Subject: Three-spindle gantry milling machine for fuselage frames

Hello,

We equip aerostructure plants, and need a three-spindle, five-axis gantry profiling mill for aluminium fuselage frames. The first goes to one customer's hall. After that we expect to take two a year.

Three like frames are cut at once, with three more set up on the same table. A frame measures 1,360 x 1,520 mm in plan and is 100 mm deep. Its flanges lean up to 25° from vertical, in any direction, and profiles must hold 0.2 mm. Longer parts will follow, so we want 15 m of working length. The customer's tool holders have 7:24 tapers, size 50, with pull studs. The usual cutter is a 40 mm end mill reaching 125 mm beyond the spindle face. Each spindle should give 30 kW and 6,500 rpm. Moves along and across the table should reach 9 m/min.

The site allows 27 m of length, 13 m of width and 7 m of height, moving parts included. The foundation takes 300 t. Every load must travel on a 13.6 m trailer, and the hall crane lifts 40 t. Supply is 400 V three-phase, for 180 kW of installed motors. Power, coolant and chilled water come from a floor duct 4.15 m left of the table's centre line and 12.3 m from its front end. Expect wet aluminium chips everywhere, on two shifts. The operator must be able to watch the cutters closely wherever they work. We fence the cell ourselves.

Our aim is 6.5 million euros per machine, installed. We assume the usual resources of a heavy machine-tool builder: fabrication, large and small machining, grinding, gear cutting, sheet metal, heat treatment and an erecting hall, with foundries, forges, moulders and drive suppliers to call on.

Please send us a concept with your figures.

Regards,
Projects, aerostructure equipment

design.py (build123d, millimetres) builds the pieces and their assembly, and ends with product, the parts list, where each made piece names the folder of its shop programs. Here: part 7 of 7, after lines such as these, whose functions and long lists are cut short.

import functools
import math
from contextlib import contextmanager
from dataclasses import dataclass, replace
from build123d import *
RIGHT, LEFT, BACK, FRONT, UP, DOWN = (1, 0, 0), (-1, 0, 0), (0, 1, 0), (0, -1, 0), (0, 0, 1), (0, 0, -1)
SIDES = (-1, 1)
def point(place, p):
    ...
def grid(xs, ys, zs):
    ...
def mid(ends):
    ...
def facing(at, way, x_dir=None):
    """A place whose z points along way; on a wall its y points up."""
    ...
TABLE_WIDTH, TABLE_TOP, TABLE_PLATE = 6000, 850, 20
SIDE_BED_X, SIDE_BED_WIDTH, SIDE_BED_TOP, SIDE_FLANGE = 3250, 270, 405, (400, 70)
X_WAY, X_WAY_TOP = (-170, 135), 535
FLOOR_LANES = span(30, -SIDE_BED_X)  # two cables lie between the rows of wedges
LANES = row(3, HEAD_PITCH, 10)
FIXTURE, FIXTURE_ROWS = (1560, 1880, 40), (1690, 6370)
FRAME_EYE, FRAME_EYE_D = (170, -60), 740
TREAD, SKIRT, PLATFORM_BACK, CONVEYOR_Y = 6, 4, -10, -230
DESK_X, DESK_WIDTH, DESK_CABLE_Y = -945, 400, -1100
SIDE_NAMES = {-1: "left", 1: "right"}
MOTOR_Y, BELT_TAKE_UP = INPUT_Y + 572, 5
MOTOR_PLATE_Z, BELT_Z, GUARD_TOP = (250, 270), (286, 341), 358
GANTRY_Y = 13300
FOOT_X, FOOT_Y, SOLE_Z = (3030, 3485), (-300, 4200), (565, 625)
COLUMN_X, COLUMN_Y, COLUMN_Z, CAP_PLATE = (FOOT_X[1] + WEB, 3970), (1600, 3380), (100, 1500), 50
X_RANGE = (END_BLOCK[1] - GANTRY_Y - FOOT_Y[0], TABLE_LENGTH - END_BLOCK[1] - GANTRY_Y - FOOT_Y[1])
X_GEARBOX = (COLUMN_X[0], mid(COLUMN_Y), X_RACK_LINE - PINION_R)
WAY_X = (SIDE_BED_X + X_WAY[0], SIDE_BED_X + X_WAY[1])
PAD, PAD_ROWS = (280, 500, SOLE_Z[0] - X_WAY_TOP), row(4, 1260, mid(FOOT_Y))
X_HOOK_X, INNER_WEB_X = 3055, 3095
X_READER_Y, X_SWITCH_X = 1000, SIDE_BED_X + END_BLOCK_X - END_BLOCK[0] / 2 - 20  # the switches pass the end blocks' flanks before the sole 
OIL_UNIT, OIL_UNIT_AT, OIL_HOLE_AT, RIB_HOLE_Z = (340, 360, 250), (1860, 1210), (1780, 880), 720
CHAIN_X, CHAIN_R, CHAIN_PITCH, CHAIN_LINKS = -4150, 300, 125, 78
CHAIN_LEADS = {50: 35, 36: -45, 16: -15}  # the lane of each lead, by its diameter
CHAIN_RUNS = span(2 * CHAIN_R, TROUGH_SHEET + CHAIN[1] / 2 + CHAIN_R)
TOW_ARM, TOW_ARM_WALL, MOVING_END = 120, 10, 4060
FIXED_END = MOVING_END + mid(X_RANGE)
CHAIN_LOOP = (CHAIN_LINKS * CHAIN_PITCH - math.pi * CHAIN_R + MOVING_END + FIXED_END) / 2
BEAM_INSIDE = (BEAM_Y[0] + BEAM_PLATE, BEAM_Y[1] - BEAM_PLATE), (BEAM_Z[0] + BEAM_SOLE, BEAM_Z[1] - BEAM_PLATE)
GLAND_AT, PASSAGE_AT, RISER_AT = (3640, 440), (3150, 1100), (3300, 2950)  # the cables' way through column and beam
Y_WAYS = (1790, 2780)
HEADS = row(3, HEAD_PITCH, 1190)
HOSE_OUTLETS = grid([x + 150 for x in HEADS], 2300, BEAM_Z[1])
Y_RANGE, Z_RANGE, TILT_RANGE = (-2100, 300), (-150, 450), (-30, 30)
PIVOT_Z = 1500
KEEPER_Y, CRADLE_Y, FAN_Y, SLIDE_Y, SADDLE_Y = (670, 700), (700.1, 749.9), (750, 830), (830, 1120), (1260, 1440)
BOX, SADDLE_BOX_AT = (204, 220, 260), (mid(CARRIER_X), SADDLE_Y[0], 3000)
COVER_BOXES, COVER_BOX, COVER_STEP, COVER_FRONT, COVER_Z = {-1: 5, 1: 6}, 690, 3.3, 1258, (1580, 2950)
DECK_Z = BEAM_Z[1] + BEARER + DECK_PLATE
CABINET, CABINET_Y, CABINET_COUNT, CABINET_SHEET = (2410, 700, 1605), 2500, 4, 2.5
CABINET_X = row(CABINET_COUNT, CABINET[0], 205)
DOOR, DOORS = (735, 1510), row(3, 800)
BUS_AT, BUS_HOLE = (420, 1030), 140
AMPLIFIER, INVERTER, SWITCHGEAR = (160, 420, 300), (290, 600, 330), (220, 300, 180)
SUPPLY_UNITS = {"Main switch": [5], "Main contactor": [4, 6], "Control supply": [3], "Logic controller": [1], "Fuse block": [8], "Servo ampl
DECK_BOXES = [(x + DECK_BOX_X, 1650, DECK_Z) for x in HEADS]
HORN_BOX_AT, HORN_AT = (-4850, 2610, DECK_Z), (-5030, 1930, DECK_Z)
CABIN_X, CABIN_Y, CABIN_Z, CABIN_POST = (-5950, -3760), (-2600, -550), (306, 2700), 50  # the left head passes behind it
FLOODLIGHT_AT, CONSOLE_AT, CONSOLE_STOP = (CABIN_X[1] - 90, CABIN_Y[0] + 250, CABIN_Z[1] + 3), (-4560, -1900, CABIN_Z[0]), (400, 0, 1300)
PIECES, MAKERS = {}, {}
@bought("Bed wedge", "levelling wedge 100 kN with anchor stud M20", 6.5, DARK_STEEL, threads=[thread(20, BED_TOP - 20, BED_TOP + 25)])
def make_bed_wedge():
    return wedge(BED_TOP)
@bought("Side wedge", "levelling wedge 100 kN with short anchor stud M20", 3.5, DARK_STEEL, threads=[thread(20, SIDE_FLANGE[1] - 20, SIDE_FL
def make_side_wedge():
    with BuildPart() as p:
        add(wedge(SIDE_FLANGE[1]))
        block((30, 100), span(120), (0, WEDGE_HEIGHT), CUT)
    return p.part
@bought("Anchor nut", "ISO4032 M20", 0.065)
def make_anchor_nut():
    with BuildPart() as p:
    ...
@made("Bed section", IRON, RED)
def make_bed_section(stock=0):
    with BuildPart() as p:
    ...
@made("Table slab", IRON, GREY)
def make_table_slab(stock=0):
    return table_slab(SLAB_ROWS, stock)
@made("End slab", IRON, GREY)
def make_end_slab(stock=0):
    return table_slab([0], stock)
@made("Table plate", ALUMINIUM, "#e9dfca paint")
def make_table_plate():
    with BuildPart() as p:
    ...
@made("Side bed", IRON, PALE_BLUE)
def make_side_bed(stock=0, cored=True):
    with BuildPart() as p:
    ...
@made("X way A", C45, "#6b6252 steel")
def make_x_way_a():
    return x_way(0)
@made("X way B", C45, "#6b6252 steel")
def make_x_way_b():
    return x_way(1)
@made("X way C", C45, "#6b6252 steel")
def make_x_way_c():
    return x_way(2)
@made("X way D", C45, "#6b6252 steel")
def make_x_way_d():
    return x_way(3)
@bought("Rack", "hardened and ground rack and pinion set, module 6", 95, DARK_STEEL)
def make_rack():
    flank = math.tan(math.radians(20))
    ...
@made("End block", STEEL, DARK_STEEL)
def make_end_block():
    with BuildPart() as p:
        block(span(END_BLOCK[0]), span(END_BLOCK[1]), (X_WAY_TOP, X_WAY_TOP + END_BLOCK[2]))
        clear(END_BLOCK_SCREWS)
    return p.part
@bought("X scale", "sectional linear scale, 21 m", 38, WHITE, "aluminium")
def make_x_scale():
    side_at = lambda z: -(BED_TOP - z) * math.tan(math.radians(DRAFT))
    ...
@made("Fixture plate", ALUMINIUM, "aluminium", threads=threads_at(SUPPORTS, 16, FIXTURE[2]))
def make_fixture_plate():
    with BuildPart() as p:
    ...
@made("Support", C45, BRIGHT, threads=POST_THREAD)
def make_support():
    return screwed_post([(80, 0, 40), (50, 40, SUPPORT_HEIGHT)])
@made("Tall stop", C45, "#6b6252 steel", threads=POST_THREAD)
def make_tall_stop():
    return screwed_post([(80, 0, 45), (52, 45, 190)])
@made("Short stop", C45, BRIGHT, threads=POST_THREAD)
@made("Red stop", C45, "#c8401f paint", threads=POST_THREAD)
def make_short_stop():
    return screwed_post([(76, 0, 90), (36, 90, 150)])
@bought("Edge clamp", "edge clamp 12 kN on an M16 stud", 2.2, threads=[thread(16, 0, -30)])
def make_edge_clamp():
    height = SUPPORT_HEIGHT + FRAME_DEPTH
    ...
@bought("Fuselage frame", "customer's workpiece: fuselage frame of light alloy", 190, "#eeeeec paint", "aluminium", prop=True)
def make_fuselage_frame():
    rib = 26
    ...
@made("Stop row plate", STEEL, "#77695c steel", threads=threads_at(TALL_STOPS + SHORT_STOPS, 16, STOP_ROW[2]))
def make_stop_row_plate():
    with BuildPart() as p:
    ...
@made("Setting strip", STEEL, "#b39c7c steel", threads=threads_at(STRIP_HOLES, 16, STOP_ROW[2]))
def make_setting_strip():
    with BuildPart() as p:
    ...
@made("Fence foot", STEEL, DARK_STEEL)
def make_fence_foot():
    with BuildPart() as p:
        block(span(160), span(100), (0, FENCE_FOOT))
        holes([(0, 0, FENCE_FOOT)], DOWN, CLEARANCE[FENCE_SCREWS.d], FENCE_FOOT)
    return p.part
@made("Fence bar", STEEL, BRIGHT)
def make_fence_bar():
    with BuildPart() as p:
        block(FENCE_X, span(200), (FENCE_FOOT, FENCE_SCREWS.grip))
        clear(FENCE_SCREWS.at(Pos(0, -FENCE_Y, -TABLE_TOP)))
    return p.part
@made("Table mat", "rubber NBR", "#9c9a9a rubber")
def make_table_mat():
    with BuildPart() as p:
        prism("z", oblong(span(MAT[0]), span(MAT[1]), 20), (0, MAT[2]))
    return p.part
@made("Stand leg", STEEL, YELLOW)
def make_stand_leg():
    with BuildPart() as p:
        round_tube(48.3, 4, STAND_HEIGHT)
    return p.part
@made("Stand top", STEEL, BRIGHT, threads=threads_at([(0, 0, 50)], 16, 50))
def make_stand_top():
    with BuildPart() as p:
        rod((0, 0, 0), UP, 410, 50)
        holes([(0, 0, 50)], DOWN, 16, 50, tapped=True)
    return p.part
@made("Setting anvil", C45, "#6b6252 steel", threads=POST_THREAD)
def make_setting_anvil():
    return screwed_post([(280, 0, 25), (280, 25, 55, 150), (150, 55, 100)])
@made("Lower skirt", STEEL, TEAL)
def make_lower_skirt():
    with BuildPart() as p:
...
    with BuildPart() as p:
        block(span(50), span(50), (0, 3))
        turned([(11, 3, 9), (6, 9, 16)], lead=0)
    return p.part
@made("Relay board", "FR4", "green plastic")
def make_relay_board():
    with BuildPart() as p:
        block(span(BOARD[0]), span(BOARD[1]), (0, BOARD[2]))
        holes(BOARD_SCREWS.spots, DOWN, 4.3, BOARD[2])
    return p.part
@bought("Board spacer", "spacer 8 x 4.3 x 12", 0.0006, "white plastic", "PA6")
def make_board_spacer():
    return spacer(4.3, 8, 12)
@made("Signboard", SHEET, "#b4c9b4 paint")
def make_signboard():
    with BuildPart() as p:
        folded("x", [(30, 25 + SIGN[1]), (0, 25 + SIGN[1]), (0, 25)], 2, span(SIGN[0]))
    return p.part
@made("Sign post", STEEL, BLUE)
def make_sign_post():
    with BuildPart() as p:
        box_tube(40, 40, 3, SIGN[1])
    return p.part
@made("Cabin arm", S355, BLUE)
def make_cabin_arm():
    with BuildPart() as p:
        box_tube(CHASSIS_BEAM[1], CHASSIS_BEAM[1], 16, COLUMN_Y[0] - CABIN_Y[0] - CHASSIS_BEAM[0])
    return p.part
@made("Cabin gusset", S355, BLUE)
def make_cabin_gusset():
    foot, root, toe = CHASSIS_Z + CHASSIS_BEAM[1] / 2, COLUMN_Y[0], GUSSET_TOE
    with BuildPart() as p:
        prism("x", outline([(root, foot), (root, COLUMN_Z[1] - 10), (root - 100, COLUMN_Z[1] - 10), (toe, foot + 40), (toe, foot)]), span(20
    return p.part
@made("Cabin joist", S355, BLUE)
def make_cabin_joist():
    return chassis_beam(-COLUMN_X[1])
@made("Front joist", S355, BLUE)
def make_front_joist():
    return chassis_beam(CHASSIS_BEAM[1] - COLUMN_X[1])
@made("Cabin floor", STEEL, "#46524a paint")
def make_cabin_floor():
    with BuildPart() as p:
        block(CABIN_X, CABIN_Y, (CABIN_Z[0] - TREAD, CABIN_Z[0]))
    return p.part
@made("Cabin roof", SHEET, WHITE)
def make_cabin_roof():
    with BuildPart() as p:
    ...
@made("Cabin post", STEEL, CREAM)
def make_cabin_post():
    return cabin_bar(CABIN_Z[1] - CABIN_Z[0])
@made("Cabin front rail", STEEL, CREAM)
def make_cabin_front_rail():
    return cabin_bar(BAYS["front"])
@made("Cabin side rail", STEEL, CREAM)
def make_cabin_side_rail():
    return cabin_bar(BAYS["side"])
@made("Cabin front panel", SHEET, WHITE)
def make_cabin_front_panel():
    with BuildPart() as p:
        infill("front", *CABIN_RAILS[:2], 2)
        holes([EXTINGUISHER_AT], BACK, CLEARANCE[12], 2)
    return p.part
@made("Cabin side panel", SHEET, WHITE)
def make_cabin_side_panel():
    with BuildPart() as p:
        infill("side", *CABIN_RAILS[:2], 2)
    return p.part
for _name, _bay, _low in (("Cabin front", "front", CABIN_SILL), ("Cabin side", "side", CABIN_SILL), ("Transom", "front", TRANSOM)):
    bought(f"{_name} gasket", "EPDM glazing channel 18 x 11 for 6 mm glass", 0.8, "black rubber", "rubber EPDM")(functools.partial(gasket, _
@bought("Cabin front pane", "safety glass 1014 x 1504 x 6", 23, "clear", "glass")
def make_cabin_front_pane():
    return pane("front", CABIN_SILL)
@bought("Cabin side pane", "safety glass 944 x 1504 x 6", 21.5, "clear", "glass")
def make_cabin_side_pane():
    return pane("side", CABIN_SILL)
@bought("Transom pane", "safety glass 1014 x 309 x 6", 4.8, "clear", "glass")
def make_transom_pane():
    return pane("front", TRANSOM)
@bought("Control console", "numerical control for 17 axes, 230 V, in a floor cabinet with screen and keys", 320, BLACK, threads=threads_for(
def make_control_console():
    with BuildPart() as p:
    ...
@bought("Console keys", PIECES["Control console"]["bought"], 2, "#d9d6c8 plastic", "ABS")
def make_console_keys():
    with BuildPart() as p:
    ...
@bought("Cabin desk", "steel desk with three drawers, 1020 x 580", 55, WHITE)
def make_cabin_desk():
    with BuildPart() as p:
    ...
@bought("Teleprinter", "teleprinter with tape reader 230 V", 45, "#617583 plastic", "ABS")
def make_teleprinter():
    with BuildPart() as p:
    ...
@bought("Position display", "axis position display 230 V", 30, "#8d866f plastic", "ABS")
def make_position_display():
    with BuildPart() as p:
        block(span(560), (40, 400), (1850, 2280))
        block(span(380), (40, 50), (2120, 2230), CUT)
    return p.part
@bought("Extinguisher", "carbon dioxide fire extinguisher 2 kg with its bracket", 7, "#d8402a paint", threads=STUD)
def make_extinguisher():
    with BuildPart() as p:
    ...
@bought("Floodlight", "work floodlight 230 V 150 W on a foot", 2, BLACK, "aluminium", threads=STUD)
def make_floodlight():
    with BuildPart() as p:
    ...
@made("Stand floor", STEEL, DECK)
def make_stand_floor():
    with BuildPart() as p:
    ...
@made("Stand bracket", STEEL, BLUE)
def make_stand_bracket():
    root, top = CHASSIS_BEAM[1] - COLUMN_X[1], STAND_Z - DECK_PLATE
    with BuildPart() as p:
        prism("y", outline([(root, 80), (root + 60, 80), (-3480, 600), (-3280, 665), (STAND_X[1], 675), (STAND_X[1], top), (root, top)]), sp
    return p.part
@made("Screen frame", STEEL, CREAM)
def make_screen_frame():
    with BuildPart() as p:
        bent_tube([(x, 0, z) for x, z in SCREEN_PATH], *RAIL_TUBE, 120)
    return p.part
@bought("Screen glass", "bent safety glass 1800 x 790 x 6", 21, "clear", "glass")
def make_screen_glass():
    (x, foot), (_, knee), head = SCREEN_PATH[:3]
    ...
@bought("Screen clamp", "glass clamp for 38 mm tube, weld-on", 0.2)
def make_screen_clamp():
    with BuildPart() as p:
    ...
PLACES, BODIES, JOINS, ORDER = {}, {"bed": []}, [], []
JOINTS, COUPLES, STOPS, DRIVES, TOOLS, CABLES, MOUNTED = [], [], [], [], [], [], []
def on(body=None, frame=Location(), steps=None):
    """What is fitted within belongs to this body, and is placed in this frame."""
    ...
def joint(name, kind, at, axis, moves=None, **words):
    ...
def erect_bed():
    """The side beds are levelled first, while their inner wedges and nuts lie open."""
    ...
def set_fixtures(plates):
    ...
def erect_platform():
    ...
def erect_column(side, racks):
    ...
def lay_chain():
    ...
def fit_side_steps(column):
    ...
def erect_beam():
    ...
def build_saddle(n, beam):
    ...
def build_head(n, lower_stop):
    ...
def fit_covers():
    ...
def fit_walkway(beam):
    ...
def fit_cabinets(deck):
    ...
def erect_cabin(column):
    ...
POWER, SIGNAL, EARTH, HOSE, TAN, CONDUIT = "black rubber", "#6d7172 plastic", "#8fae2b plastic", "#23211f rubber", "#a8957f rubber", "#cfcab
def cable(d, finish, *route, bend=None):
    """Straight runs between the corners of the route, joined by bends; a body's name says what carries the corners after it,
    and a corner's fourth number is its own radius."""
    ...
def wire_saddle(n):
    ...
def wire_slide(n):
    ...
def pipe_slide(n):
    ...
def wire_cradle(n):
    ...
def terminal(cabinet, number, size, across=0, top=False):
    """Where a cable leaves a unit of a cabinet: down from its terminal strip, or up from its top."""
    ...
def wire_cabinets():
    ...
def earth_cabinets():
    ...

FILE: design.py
def wire_gantry():
    x, y = RISER_AT
    logic, middle = SUPPLY_UNITS["Logic controller"][0], mid(BEAM_INSIDE[1])

    def down_riser(start, side, u, v):
        """From the supply cabinet into a column; the way to the right one runs along the beam."""
        across = [(u - x, y + v, middle + u), (x + u, y + v, middle + u)] * (side > 0)
        return ["gantry", start, (start.X, start.Y, DECK_Z + 300), (u - x, y + v, DECK_Z + 60), *across]

    for side, number, u in zip(SIDES, SUPPLY_UNITS["Servo amplifier"], (40, 90)):
        end = point(facing((side * X_GEARBOX[0], *X_GEARBOX[1:]), (side, 0, 0)), (side * 45, MOTOR_Y + 115, MOTOR_PLATE_Z[0] - 430))
        cable(24, POWER, *down_riser(terminal(0, number, AMPLIFIER), side, u, -40), (side * x + u, y - 40, end[2]), (end[0], end[1] + 120, end[2]), end)
        gap, edge, at = side * (TABLE_WIDTH / 2 + 18), side * (FOOT_X[0] - 5), X_READER_Y + 25
        to_reader = [(gap, at + 120, 540), (side * X_HOOK_X, at + 50, 540), (side * X_HOOK_X, at, 540)]
        to_switches = [grid(edge, (1900 + s * 100, end + s * 28), mid(SOLE_Z)) + [(side * (X_SWITCH_X - 15), end + s * 28, mid(SOLE_Z))] for s, end in zip(SIDES, FOOT_Y)]
        for k, tail in enumerate([to_reader, *to_switches]):
            u, v, z = -70 - 12 * k, side * 10 - 60, 890 + 10 * k
            cable(6, SIGNAL, *down_riser(terminal(0, logic, SWITCHGEAR, 5 * side - 25 * k - 30), side, u, v), (side * x + u, y + v, z), (side * x + u, 1900, z),
                  (tail[0][0], 1900, z), (*tail[0][:2], z), *tail)
        from_oil_unit = lambda v: [(side * u, OIL_HOLE_AT[0] + v, z) for u, z in ((3620, OIL_UNIT_AT[1] - OIL_UNIT[1] / 2), (3620, OIL_HOLE_AT[1]), (x + v, OIL_HOLE_AT[1]))]
        cable(10, POWER, *down_riser(terminal(0, logic, SWITCHGEAR, 6 * side - 5), side, 10 * side, -80), (side * (x + 10), y - 80, OIL_HOLE_AT[1]), *from_oil_unit(0)[::-1])
        for v, pad in zip((-28, -14, 14, 28), PAD_ROWS):
            way = math.copysign(1, v)
            cable(10, HOSE, *from_oil_unit(v), *grid(side * (x + v), (OIL_HOLE_AT[0] + v, pad - way * 150), RIB_HOLE_Z), *grid(side * mid(WAY_X), pad, (RIB_HOLE_Z, SOLE_Z[1])))
    gland_x, gland_z, duct_y = -GLAND_AT[0], GLAND_AT[1], FIXED_END - 700

    def outer_room(u, v, shift, rise):
        return [(u - x, y + v, 1420), (u - x, PASSAGE_AT[0], PASSAGE_AT[1] + rise), (gland_x + shift, PASSAGE_AT[0], PASSAGE_AT[1] + rise)]

    def trailing(d, u, v, rise):
        """Out of the left column, across to the tow arm, and through the energy chain to the works' duct in the floor."""
        lane, (low, high), crown = CHAIN_LEADS[d], CHAIN_RUNS, CHAIN_LOOP + CHAIN_R
        shift, stagger = lane - 20, lane / 2
        across = [(gland_x + shift, PASSAGE_AT[0], gland_z), (gland_x + shift, COLUMN_Y[1] + 120 + stagger, gland_z), (CHAIN_X + lane, MOVING_END - 140 + stagger, high)]
        in_chain = [(CHAIN_X + lane, crown, high, CHAIN_R), (CHAIN_X + lane, crown, low, CHAIN_R), "bed"]
        return [*outer_room(u, v, shift, rise), *across, *in_chain, *[(CHAIN_X + lane, y, z) for y, z in ((FIXED_END - 100, low), (duct_y + 200, d / 2), (duct_y, d / 2))]]

    cable(50, POWER, *down_riser(terminal(0, SUPPLY_UNITS["Main switch"][0], SWITCHGEAR), -1, 20, 60), *trailing(50, 20, 60, -20), bend=190)
    for (u, v, top), (box_x, box_y, deck) in zip(HOSE_OUTLETS, DECK_BOXES):
        cable(22, HOSE, (u - 200, y + 50, middle), (u, y + 50, middle), (u, v, top - 300), (u, v, top + 50), (box_x - 51, box_y + 82, top + 30), (box_x - 51, box_y + 82, deck), bend=70)
    cable(36, HOSE, (HOSE_OUTLETS[-1][0] - 200, y + 50, middle), (85 - x, y + 50, middle), *trailing(36, 85, 50, -65))
    with on("bed", Pos(0, -GANTRY_Y)):
        end, (motor_x, motor_y, motor_z) = GANTRY_Y + duct_y, (TABLE_WIDTH / 2 + 300, CONVEYOR_Y, 200)
        floor = [(motor_x + 50, motor_y), (motor_x + 50, -450), (FLOOR_LANES[1], -450), (FLOOR_LANES[1], end - 450), (CHAIN_X + 80, end - 250), (CHAIN_X + 80, end)]
        cable(12, POWER, *grid((motor_x, motor_x + 50), motor_y, motor_z), *[(u, v, 6) for u, v in floor])
    desk = Pos(DESK_X, -GANTRY_Y)
    under_desk = point(desk, (0, DESK_CABLE_Y, 8))
    cable(16, SIGNAL, *down_riser(terminal(0, logic, SWITCHGEAR, 20), -1, -50, 70), *trailing(16, -50, 70, 30), (CHAIN_X + CHAIN_LEADS[16], duct_y - 300, 8),
          (FLOOR_LANES[0], duct_y - 500, 8), (FLOOR_LANES[0], *under_desk[1:]), under_desk, (*under_desk[:2], 850), *[point(desk * DESK_FACE * DESK_KEYS, (0, 0, z)) for z in (-110, -3)])
    cable(6, SIGNAL, *[point(desk * DESK_FACE * spot, (u, 0, z)) for spot, u, z in ((DESK_STOP, 0, -15), (DESK_STOP, 0, -60), (DESK_KEYS, -14, -60), (DESK_KEYS, -14, -3))])
    console = Pos(*CONSOLE_AT)
    cable(20, SIGNAL, *down_riser(terminal(0, logic, SWITCHGEAR, 60), -1, -80, 30), *outer_room(-80, 30, -305, 60), (gland_x - 305, 1850, PASSAGE_AT[1] + 60), (gland_x, 1850, gland_z),
          (gland_x, -900, gland_z), (CONSOLE_AT[0], -900, gland_z), (CONSOLE_AT[0], CONSOLE_AT[1] + 650, gland_z))
    cable(8, POWER, point(console, (0, 500, 1850)), (CONSOLE_AT[0], CONSOLE_AT[1] + 500, CABIN_Z[1] + 50), Vector(FLOODLIGHT_AT) + (-10, 10, 47))
    cable(8, SIGNAL, point(console, (-500, 100, 900)), (-5560, CONSOLE_AT[1] + 100, CABIN_Z[0] + 900), (-5560, CABIN_Y[0] + 620, CABIN_Z[0] + 900))
    cable(8, SIGNAL, *[point(console, p) for p in ((150, 520, 1850), (150, 520, 2000), (150, 400, 2000))])
    cable(6, SIGNAL, *[point(console * Pos(0, depth), CONSOLE_STOP) for depth in (100, 15)])
    lamp_door = Pos(CABINET_X[0] + DOORS[0], CABINET_Y, DECK_Z)
    for k, (u, _, v) in enumerate(LAMPS):
        start = terminal(0, logic, SWITCHGEAR, 20 + 10 * k, True)
        cable(6, SIGNAL, start, (start.X, start.Y, DECK_Z + v), point(lamp_door, (u, 150, v)), point(lamp_door, (u, 15, v)))
    x, y, z = HORN_BOX_AT
    cable(8, SIGNAL, (x, y - BOX[1] / 2, z + 30), (x, HORN_AT[1], z + 30), (HORN_AT[0] + 25, HORN_AT[1], z + 30))
    start = terminal(0, logic, SWITCHGEAR, -90, True)
    cable(8, SIGNAL, start, (start.X, CABINET_Y + BUS_AT[0], z + BUS_AT[1]), (x + 150, CABINET_Y + BUS_AT[0], z + BUS_AT[1]), (x + 150, CABINET_Y + BUS_AT[0], z + 30), (x, y + 250, z + 30), (x, y + BOX[1] / 2, z + 30))


def erect():
    plates, racks, blocks = erect_bed()
    erect_platform()
    set_fixtures(plates)
    joint("X", "slide", (SIDE_BED_X, GANTRY_Y + mid(FOOT_Y), X_WAY_TOP), BACK, "gantry", range=X_RANGE)
    with on("gantry", Pos(0, GANTRY_Y)):
        columns = {side: erect_column(side, racks[side]) for side in SIDES}
        STOPS.extend({"joint": "X", "at": end, "between": [columns[1]["sole"], blocks[1, letter]]} for end, letter in zip(X_RANGE, "AD"))
        fit_side_steps(columns[1])
        lay_chain()
        beam = erect_beam()
        z_stops = {}
        for n, x in enumerate(HEADS, 1):  # each has its whole range only with its neighbours, as the control keeps them a head pitch apart
            with on(joint(f"Y{n}", "slide", (x, SADDLE_Y[1], mid(Y_WAYS)), RIGHT, f"saddle {n}", range=Y_RANGE), Pos(x, 0, PIVOT_Z)):
                z_stops[n] = build_saddle(n, beam)
        fit_covers()
        fit_cabinets(fit_walkway(beam))
        for n, x in enumerate(HEADS, 1):
            with on(frame=Pos(x, 0, PIVOT_Z)):
                build_head(n, z_stops[n])
                wire_saddle(n)
                wire_slide(n)
                pipe_slide(n)
                wire_cradle(n)
        erect_cabin(columns[-1])
        wire_cabinets()
        earth_cabinets()
        wire_gantry()

def copies(name):
    piece = MAKERS[name]()
    return [place * piece for place in PLACES[name]]


def in_step(seconds, X=None, **axes):
    """One block of the part program: the three heads cut three like frames, and the covers follow the saddles."""
    move = {f"{axis}{n}": value for axis, value in axes.items() for n in range(1, len(HEADS) + 1)}
    if "Y" in axes:
        move.update({f"{SIDE_NAMES[side]} cover {k}": axes["Y"] / (count - 1) for side, count in COVER_BOXES.items() for k in range(1, count - 1)})
    return {"move": move if X is None else {"X": X, **move}, "seconds": seconds}


if __name__ == "__main__":
    erect()
    assembly = Compound(children=[
        *copies("Bed wedge"),  # Bed wedge
        *copies("Bed section"),  # Bed section
        *copies("Anchor nut"),  # Anchor nut
        *copies("X scale"),  # X scale
        *copies("Side wedge"),  # Side wedge
        *copies("Side bed"),  # Side bed
        *copies("X way D"),  # X way D
        *copies("Cap screw M20x75"),  # Cap screw M20x75
        *copies("End block"),  # End block
        *copies("Cap screw M20x130"),  # Cap screw M20x130
        *copies("X way C"),  # X way C
        *copies("X way B"),  # X way B
        *copies("X way A"),  # X way A
        *copies("Rack"),  # Rack
        *copies("Cap screw M16x90"),  # Cap screw M16x90
        *copies("End slab"),  # End slab
        *copies("Table slab"),  # Table slab
        *copies("Cap screw M16x240"),  # Cap screw M16x240
        *copies("Table plate"),  # Table plate
        *copies("Countersunk screw M12x45"),  # Countersunk screw M12x45
        *copies("Chip conveyor"),  # Chip conveyor
        *copies("Lower skirt"),  # Lower skirt
        *copies("Lower deck"),  # Lower deck
        *copies("Hatch ledge"),  # Hatch ledge
        *copies("Hatch"),  # Hatch
        *copies("Hinge"),  # Hinge
        *copies("Upper skirt"),  # Upper skirt
        *copies("Upper deck"),  # Upper deck
        *copies("Bottom riser"),  # Bottom riser
        *copies("Stair tread"),  # Stair tread
        *copies("Stair riser"),  # Stair riser
        *copies("Landing"),  # Landing
        *copies("Desk front"),  # Desk front
        *copies("Desk side"),  # Desk side
        *copies("Key panel"),  # Key panel
        *copies("Stop button"),  # Stop button
        *copies("Stud nut"),  # Stud nut
        *copies("Desk back"),  # Desk back
        *copies("Fixture plate"),  # Fixture plate
        *copies("Countersunk screw M12x55"),  # Countersunk screw M12x55
        *copies("Support"),  # Support
        *copies("Fuselage frame"),  # Fuselage frame
        *copies("Edge clamp"),  # Edge clamp
        *copies("Stop row plate"),  # Stop row plate
        *copies("Countersunk screw M12x35"),  # Countersunk screw M12x35
        *copies("Tall stop"),  # Tall stop
        *copies("Red stop"),  # Red stop
        *copies("Short stop"),  # Short stop
        *copies("Setting strip"),  # Setting strip
        *copies("Fence foot"),  # Fence foot
        *copies("Fence bar"),  # Fence bar
        *copies("Cap screw M12x160"),  # Cap screw M12x160
        *copies("Table mat"),  # Table mat
        *copies("Stand top"),  # Stand top
        *copies("Stand leg"),  # Stand leg
        *copies("Setting anvil"),  # Setting anvil
        *copies("Foot hook"),  # Foot hook
        *copies("Foot sole"),  # Foot sole
        *copies("Outer web"),  # Outer web
        *copies("Column rib"),  # Column rib
        *copies("Inner web"),  # Inner web
        *copies("Foot nose"),  # Foot nose
        *copies("Foot tail"),  # Foot tail
        *copies("Column wall"),  # Column wall
        *copies("Column cap"),  # Column cap
        *copies("Tow arm"),  # Tow arm
        *copies("Chain trough"),  # Chain trough
        *copies("Chain anchor"),  # Chain anchor
        *copies("Cap screw M8x12"),  # Cap screw M8x12
        *copies("Energy chain"),  # Energy chain
        *copies("Way pad"),  # Way pad
        *copies("Cap screw M12x40"),  # Cap screw M12x40
        *copies("Way wiper"),  # Way wiper
        *copies("Reading head"),  # Reading head
        *copies("Limit switch"),  # Limit switch
        *copies("Side guide"),  # Side guide
        *copies("Cap screw M16x70"),  # Cap screw M16x70
        *copies("Gear case back"),  # Gear case back
        *copies("Output seal"),  # Output seal
        *copies("Output bearing outer"),  # Output bearing outer
        *copies("Output bearing inner"),  # Output bearing inner
        *copies("Gear bearing outer"),  # Gear bearing outer
        *copies("Gear bearing inner"),  # Gear bearing inner
        *copies("Output shaft"),  # Output shaft
        *copies("Thin spacer"),  # Thin spacer
        *copies("Wheel spacer"),  # Wheel spacer
        *copies("Wheel key"),  # Wheel key
        *copies("Output key"),  # Output key
        *copies("Gear wheel"),  # Gear wheel
        *copies("Long spacer"),  # Long spacer
        *copies("Rack pinion"),  # Rack pinion
        *copies("Pinion washer"),  # Pinion washer
        *copies("Countersunk screw M12x25"),  # Countersunk screw M12x25
        *copies("Short spacer"),  # Short spacer
        *copies("Lay shaft"),  # Lay shaft
        *copies("Gear key"),  # Gear key
        *copies("Input shaft"),  # Input shaft
        *copies("Input gear"),  # Input gear
        *copies("Left lay wheel"),  # Left lay wheel
        *copies("Right lay wheel"),  # Right lay wheel
        *copies("Feather key"),  # Feather key
        *copies("Preload spring"),  # Preload spring
        *copies("Spring seat"),  # Spring seat
        *copies("Gear case"),  # Gear case
        *copies("Countersunk screw M12x60"),  # Countersunk screw M12x60
        *copies("Shaft washer"),  # Shaft washer
        *copies("Cap screw M16x35"),  # Cap screw M16x35
        *copies("Gear cap"),  # Gear cap
        *copies("Countersunk screw M8x35"),  # Countersunk screw M8x35
        *copies("Bearing keeper"),  # Bearing keeper
        *copies("Input seal"),  # Input seal
        *copies("Motor plate"),  # Motor plate
        *copies("Cap screw M12x45"),  # Cap screw M12x45
        *copies("X motor"),  # X motor
        *copies("X motor shaft"),  # X motor shaft
        *copies("Pulley key"),  # Pulley key
        *copies("Large pulley"),  # Large pulley
        *copies("Small pulley"),  # Small pulley
        *copies("Sealing cap"),  # Sealing cap
        *copies("Timing belt"),  # Timing belt
        *copies("Belt guard"),  # Belt guard
        *copies("Cap screw M8x100"),  # Cap screw M8x100
        *copies("Guard plug"),  # Guard plug
        *copies("Way oil unit"),  # Way oil unit
        *copies("Cap screw M10x20"),  # Cap screw M10x20
        *copies("Column cover"),  # Column cover
        *copies("Cap screw M8x20"),  # Cap screw M8x20
        *copies("Plough lid"),  # Plough lid
        *copies("Plough guard"),  # Plough guard
        *copies("Step bearer"),  # Step bearer
        *copies("Step stringer"),  # Step stringer
        *copies("Rear stringer"),  # Rear stringer
        *copies("Side tread"),  # Side tread
        *copies("Step deck"),  # Step deck
        *copies("Beam sole"),  # Beam sole
        *copies("Beam wall"),  # Beam wall
        *copies("Beam rib"),  # Beam rib
        *copies("Beam end"),  # Beam end
        *copies("Beam top"),  # Beam top
        *copies("Crossrail rib"),  # Crossrail rib
        *copies("Crossrail web"),  # Crossrail web
        *copies("Crossrail face"),  # Crossrail face
        *copies("Way ledge"),  # Way ledge
        *copies("Way bar"),  # Way bar
        *copies("Stop dog"),  # Stop dog
        *copies("Y scale"),  # Y scale
        *copies("Hexagon bolt M24x85"),  # Hexagon bolt M24x85
        *copies("Saddle"),  # Saddle
        *copies("Way liner"),  # Way liner
        *copies("Z scale"),  # Z scale
        *copies("Long drive link"),  # Long drive link
        *copies("Link dowel"),  # Link dowel
        *copies("Hook shim"),  # Hook shim
        *copies("Carrying hook"),  # Carrying hook
        *copies("Hook dowel"),  # Hook dowel
        *copies("Way hook"),  # Way hook
        *copies("Y motor"),  # Y motor
        *copies("Y motor shaft"),  # Y motor shaft
        *copies("Drive link"),  # Drive link
        *copies("Cover flange"),  # Cover flange
        *copies("Cap screw M12x30"),  # Cap screw M12x30
        *copies("Cover box B"),  # Cover box B
        *copies("Cover box C"),  # Cover box C
        *copies("Cover box D"),  # Cover box D
        *copies("Cover box E"),  # Cover box E
        *copies("Cover box F"),  # Cover box F
        *copies("Crossrail end"),  # Crossrail end
        *copies("Cap screw M12x25"),  # Cap screw M12x25
        *copies("Apron"),  # Apron
        *copies("Cover box A"),  # Cover box A
        *copies("Deck bearer"),  # Deck bearer
        *copies("Walkway"),  # Walkway
        *copies("Walkway fascia"),  # Walkway fascia
        *copies("Rail foot"),  # Rail foot
        *copies("Long handrail"),  # Long handrail
        *copies("Long knee rail"),  # Long knee rail
        *copies("Short handrail"),  # Short handrail
        *copies("Short knee rail"),  # Short knee rail
        *copies("Stand handrail"),  # Stand handrail
        *copies("Stand knee rail"),  # Stand knee rail
        *copies("Toe board"),  # Toe board
        *copies("End toe board"),  # End toe board
        *copies("Ladder stile"),  # Ladder stile
        *copies("Ladder rung"),  # Ladder rung
        *copies("Cage hoop"),  # Cage hoop
        *copies("Cage bar"),  # Cage bar
        *copies("Ladder stay"),  # Ladder stay
        *copies("Cap screw M10x35"),  # Cap screw M10x35
        *copies("Cap screw M10x30"),  # Cap screw M10x30
        *copies("Deck box"),  # Deck box
        *copies("Horn"),  # Horn
        *copies("Cabinet shell"),  # Cabinet shell
        *copies("Chassis plate"),  # Chassis plate
        *copies("Blind grommet"),  # Blind grommet
        *copies("Bus grommet"),  # Bus grommet
        *copies("Cabinet front"),  # Cabinet front
        *copies("Cabinet roof"),  # Cabinet roof
        *copies("Main switch"),  # Main switch
        *copies("Cap screw M6x10"),  # Cap screw M6x10
        *copies("Main contactor"),  # Main contactor
        *copies("Control supply"),  # Control supply
        *copies("Logic controller"),  # Logic controller
        *copies("Fuse block"),  # Fuse block
        *copies("Servo amplifier"),  # Servo amplifier
        *copies("Earth bar"),  # Earth bar
        *copies("Cap screw M6x16"),  # Cap screw M6x16
        *copies("Board spacer"),  # Board spacer
        *copies("Relay board"),  # Relay board
        *copies("Cap screw M4x20"),  # Cap screw M4x20
        *copies("Lamp door"),  # Lamp door
        *copies("Earth stud"),  # Earth stud
        *copies("Door handle"),  # Door handle
        *copies("Pilot lamp"),  # Pilot lamp
        *copies("Cabinet door"),  # Cabinet door
        *copies("Spindle drive"),  # Spindle drive
        *copies("Sign post"),  # Sign post
        *copies("Signboard"),  # Signboard
        *copies("Z slide"),  # Z slide
        *copies("Nut bracket"),  # Nut bracket
        *copies("Ball nut"),  # Ball nut
        *copies("Cap screw M10x45"),  # Cap screw M10x45
        *copies("Z bracket"),  # Z bracket
        *copies("Cap screw M20x180"),  # Cap screw M20x180
        *copies("Ball screw"),  # Ball screw
        *copies("Thrust bearing outer"),  # Thrust bearing outer
        *copies("Thrust bearing inner"),  # Thrust bearing inner
        *copies("Screw lock nut"),  # Screw lock nut
        *copies("Balance cylinder"),  # Balance cylinder
        *copies("Balance rod"),  # Balance rod
        *copies("Z lantern"),  # Z lantern
        *copies("Cap screw M8x30"),  # Cap screw M8x30
        *copies("Z coupling"),  # Z coupling
        *copies("Z motor"),  # Z motor
        *copies("Z motor shaft"),  # Z motor shaft
        *copies("Duct plate"),  # Duct plate
        *copies("Carrier duct"),  # Carrier duct
        *copies("Terminal box"),  # Terminal box
        *copies("Cap screw M16x50"),  # Cap screw M16x50
        *copies("Fan plate"),  # Fan plate
        *copies("Stop pin"),  # Stop pin
        *copies("Worm box"),  # Worm box
        *copies("Trunnion bearing outer"),  # Trunnion bearing outer
        *copies("Trunnion bearing inner"),  # Trunnion bearing inner
        *copies("Spindle housing"),  # Spindle housing
        *copies("Spindle sleeve"),  # Spindle sleeve
        *copies("Spindle shaft"),  # Spindle shaft
        *copies("Spindle bearing outer"),  # Spindle bearing outer
        *copies("Spindle bearing inner"),  # Spindle bearing inner
        *copies("Inner spacer"),  # Inner spacer
        *copies("Outer spacer"),  # Outer spacer
        *copies("Lock nut"),  # Lock nut
        *copies("Front cap"),  # Front cap
        *copies("Countersunk screw M8x40"),  # Countersunk screw M8x40
        *copies("Rear bearing outer"),  # Rear bearing outer
        *copies("Rear bearing inner"),  # Rear bearing inner
        *copies("Rear cap"),  # Rear cap
        *copies("Drive key"),  # Drive key
        *copies("Gripper jaw"),  # Gripper jaw
        *copies("Drawbar"),  # Drawbar
        *copies("Jaw pin"),  # Jaw pin
        *copies("Tool holder"),  # Tool holder
        *copies("Disc springs"),  # Disc springs
        *copies("Drawbar head"),  # Drawbar head
        *copies("Drawbar collar"),  # Drawbar collar
        *copies("Cross pin"),  # Cross pin
        *copies("Release cylinder"),  # Release cylinder
        *copies("Cap screw M8x160"),  # Cap screw M8x160
        *copies("Spindle hub"),  # Spindle hub
        *copies("Spider"),  # Spider
        *copies("Motor stool"),  # Motor stool
        *copies("Spindle motor"),  # Spindle motor
        *copies("Spindle motor shaft"),  # Spindle motor shaft
        *copies("Motor hub"),  # Motor hub
        *copies("Cap screw M12x55"),  # Cap screw M12x55
        *copies("Coolant nozzle"),  # Coolant nozzle
        *copies("Motor hood"),  # Motor hood
        *copies("Hood back"),  # Hood back
        *copies("Hood lid"),  # Hood lid
        *copies("Terminal duct"),  # Terminal duct
        *copies("Duct cap"),  # Duct cap
        *copies("Drive trunnion"),  # Drive trunnion
        *copies("Idle trunnion"),  # Idle trunnion
        *copies("Stop post"),  # Stop post
        *copies("Left yoke arm"),  # Left yoke arm
        *copies("Trunnion seal"),  # Trunnion seal
        *copies("Right yoke arm"),  # Right yoke arm
        *copies("Arm hood"),  # Arm hood
        *copies("Cap screw M8x140"),  # Cap screw M8x140
        *copies("Encoder ring"),  # Encoder ring
        *copies("Trunnion key"),  # Trunnion key
        *copies("Sector hub"),  # Sector hub
        *copies("Worm sector"),  # Worm sector
        *copies("Sector dowel"),  # Sector dowel
        *copies("Cap screw M12x70"),  # Cap screw M12x70
        *copies("Worm"),  # Worm
        *copies("Worm bearing outer"),  # Worm bearing outer
        *copies("Worm bearing inner"),  # Worm bearing inner
        *copies("Worm cap"),  # Worm cap
        *copies("Worm key"),  # Worm key
        *copies("Tilt lantern"),  # Tilt lantern
        *copies("Tilt coupling"),  # Tilt coupling
        *copies("Tilt motor"),  # Tilt motor
        *copies("Tilt motor shaft"),  # Tilt motor shaft
        *copies("Hexagon bolt M10x30"),  # Hexagon bolt M10x30
        *copies("Worm hood rim"),  # Worm hood rim
        *copies("Worm hood lid"),  # Worm hood lid
        *copies("Lifting post"),  # Lifting post
        *copies("Button bracket"),  # Button bracket
        *copies("Cap screw M8x25"),  # Cap screw M8x25
        *copies("Button box"),  # Button box
        *copies("Cradle plate"),  # Cradle plate
        *copies("Cradle trunnion"),  # Cradle trunnion
        *copies("Cap screw M20x60"),  # Cap screw M20x60
        *copies("Cap screw M20x90"),  # Cap screw M20x90
        *copies("Arc guide"),  # Arc guide
        *copies("Arc keeper"),  # Arc keeper
        *copies("Slide pan"),  # Slide pan
        *copies("Slide cover"),  # Slide cover
        *copies("Shelf bracket"),  # Shelf bracket
        *copies("Shelf"),  # Shelf
        *copies("Valve panel"),  # Valve panel
        *copies("Lower carrier shelf"),  # Lower carrier shelf
        *copies("Valve case"),  # Valve case
        *copies("Window frame"),  # Window frame
        *copies("Window header"),  # Window header
        *copies("Case back"),  # Case back
        *copies("Upper carrier shelf"),  # Upper carrier shelf
        *copies("Hose carrier"),  # Hose carrier
        *copies("Cable carrier"),  # Cable carrier
        *copies("Oil tank"),  # Oil tank
        *copies("Tank lid"),  # Tank lid
        *copies("Oil pump"),  # Oil pump
        *copies("Filler stem"),  # Filler stem
        *copies("Small accumulator"),  # Small accumulator
        *copies("Case window"),  # Case window
        *copies("Manifold"),  # Manifold
        *copies("Slim accumulator"),  # Slim accumulator
        *copies("Balance accumulator"),  # Balance accumulator
        *copies("Pressure switch"),  # Pressure switch
        *copies("Oil filter"),  # Oil filter
        *copies("Regulator"),  # Regulator
        *copies("Stop cock"),  # Stop cock
        *copies("Cabin arm"),  # Cabin arm
        *copies("Cabin gusset"),  # Cabin gusset
        *copies("Front joist"),  # Front joist
        *copies("Cabin joist"),  # Cabin joist
        *copies("Cabin floor"),  # Cabin floor
        *copies("Cabin post"),  # Cabin post
        *copies("Cabin front rail"),  # Cabin front rail
        *copies("Cabin front panel"),  # Cabin front panel
        *copies("Cabin side rail"),  # Cabin side rail
        *copies("Cabin side panel"),  # Cabin side panel
        *copies("Cabin front pane"),  # Cabin front pane
        *copies("Cabin front gasket"),  # Cabin front gasket
        *copies("Transom pane"),  # Transom pane
        *copies("Transom gasket"),  # Transom gasket
        *copies("Cabin side pane"),  # Cabin side pane
        *copies("Cabin side gasket"),  # Cabin side gasket
        *copies("Stand bracket"),  # Stand bracket
        *copies("Stand floor"),  # Stand floor
        *copies("Screen frame"),  # Screen frame
        *copies("Screen clamp"),  # Screen clamp
        *copies("Screen glass"),  # Screen glass
        *copies("Control console"),  # Control console
        *copies("Console keys"),  # Console keys
        *copies("Position display"),  # Position display
        *copies("Cabin desk"),  # Cabin desk
        *copies("Teleprinter"),  # Teleprinter
        *copies("Cabin roof"),  # Cabin roof
        *copies("Extinguisher"),  # Extinguisher
        *copies("Floodlight"),  # Floodlight
    ])

    eye_x, eye_y, sweep_r = FIXTURE_ROWS[1] + FRAME_EYE[1] - GANTRY_Y, LANES[0] + FRAME_EYE[0] - HEADS[0], 170
    product = {
        "name": "Three-spindle five-axis gantry profiling mill",
        "yearly": 2,
        "pieces": PIECES, "bodies": BODIES, "joins": JOINS, "order": ORDER,
        "joints": JOINTS, "couples": COUPLES, "stops": STOPS, "drives": DRIVES, "tools": TOOLS,
        # These pairs are screwed up first, and their dowel holes reamed through both
        "tolerances": {"together": [["Saddle", "Drive link"], ["Saddle", "Long drive link"], ["Sector hub", "Worm sector"]]},
        # Supply rails
        #   400 V three-phase, 400 A: works mains, trailing cable in the energy chain, main switch, two contactors in series, bus cable through the four fuse blocks
        #   24 V, 40 A: control supply, fed ahead of the contactors; for logic controller, relay boards, brakes, valves, switches, lamps and horn
        #   230 V, 10 A: one phase and neutral from the main switch, in the cabin cable; for console, display, teleprinter and floodlight
        #   5 V, 0.3 A each: from the amplifiers' feedback inputs, for the reading heads
        # Motors, each with brake and resolver in its one cable
        #   X left and right, 22 A, 44 A peak: two amplifiers in the supply cabinet; down the riser, the right one along the beam
        #   Y 11 A, Z 9 A, A and B 4.5 A, twice that at peak: four amplifiers in the head's cabinet; deck box, large conduit, saddle box;
        #     A on through the cable carrier and slide box, B on through the left loop
        #   Spindle, 75 A, 112 A peak, and its encoder: inverter in the head's cabinet; as A, then right loops, cradle box, flat loop, terminal duct
        #   Oil pumps, 1.9 A, and way oil units, 1.4 A: starters of the logic controller; as A and as X. The chip conveyor has its own starter on the works mains
        # Brakes, 24 V 1 A, those of Z 2 A: relays K2 to K5 of the cabinet's relay board, behind the stop relay K1, to the amplifiers' brake terminals
        # Reading heads of X, Y, Z, A and B: their axes' amplifiers; limit and pressure switches, clamp sensors, valves, jog keys: logic controller;
        #   on the heads by the small conduit and the grey cables
        # Stop buttons at the desk, console and heads: in series with every K1, which drops the contactors, safe torque off and the brakes
        # Earth: a core of the trailing cable, the four earth bars on the welded frame, a strap to each door, a core in each motor cable
        # Oil, 125 bar, on each slide: tank, pump, filters, check and relief valve of the manifold; from there
        #   to the balance accumulator with its gas bottle, and through the hose carrier under the piston of the balance cylinder
        #   to the small accumulator, and by a solenoid valve, the right loops and the flat loop to the release cylinder
        #   through the regulators to the Y and Z liners, the arc and the worms, whose thin metering tubes are left off
        # Oil, 40 bar, in each column: way oil unit, four hoses, pads; the gutters and scavenge lines that bring it back are left off
        # Coolant and chilled water from the works: hose bundle beside the trailing cable, beam, deck boxes, then as the spindle's cable to nozzle and motor jacket
        "cables": CABLES,
        "stands": False, "mounted": MOUNTED,
        "show": [
            in_step(0.6, Z=350),
            in_step(2, X=eye_x, Y=eye_y, S=720),
            in_step(0.6, Z=-50, S=1440),
            in_step(0.7, Y=eye_y + sweep_r, A=-22, S=2160),
            in_step(0.7, X=eye_x + sweep_r, Y=eye_y, A=0, B=22, S=2880),
            in_step(0.7, X=eye_x, Y=eye_y - sweep_r, A=22, B=0, S=3600),
            in_step(0.7, X=eye_x - sweep_r, Y=eye_y, A=0, B=-22, S=4320),
            in_step(0.6, X=eye_x, Z=350, B=0, S=4680),
        ],
        "spec": {"grams": 230e6, "volts": 400, "watts": 180000},
    }
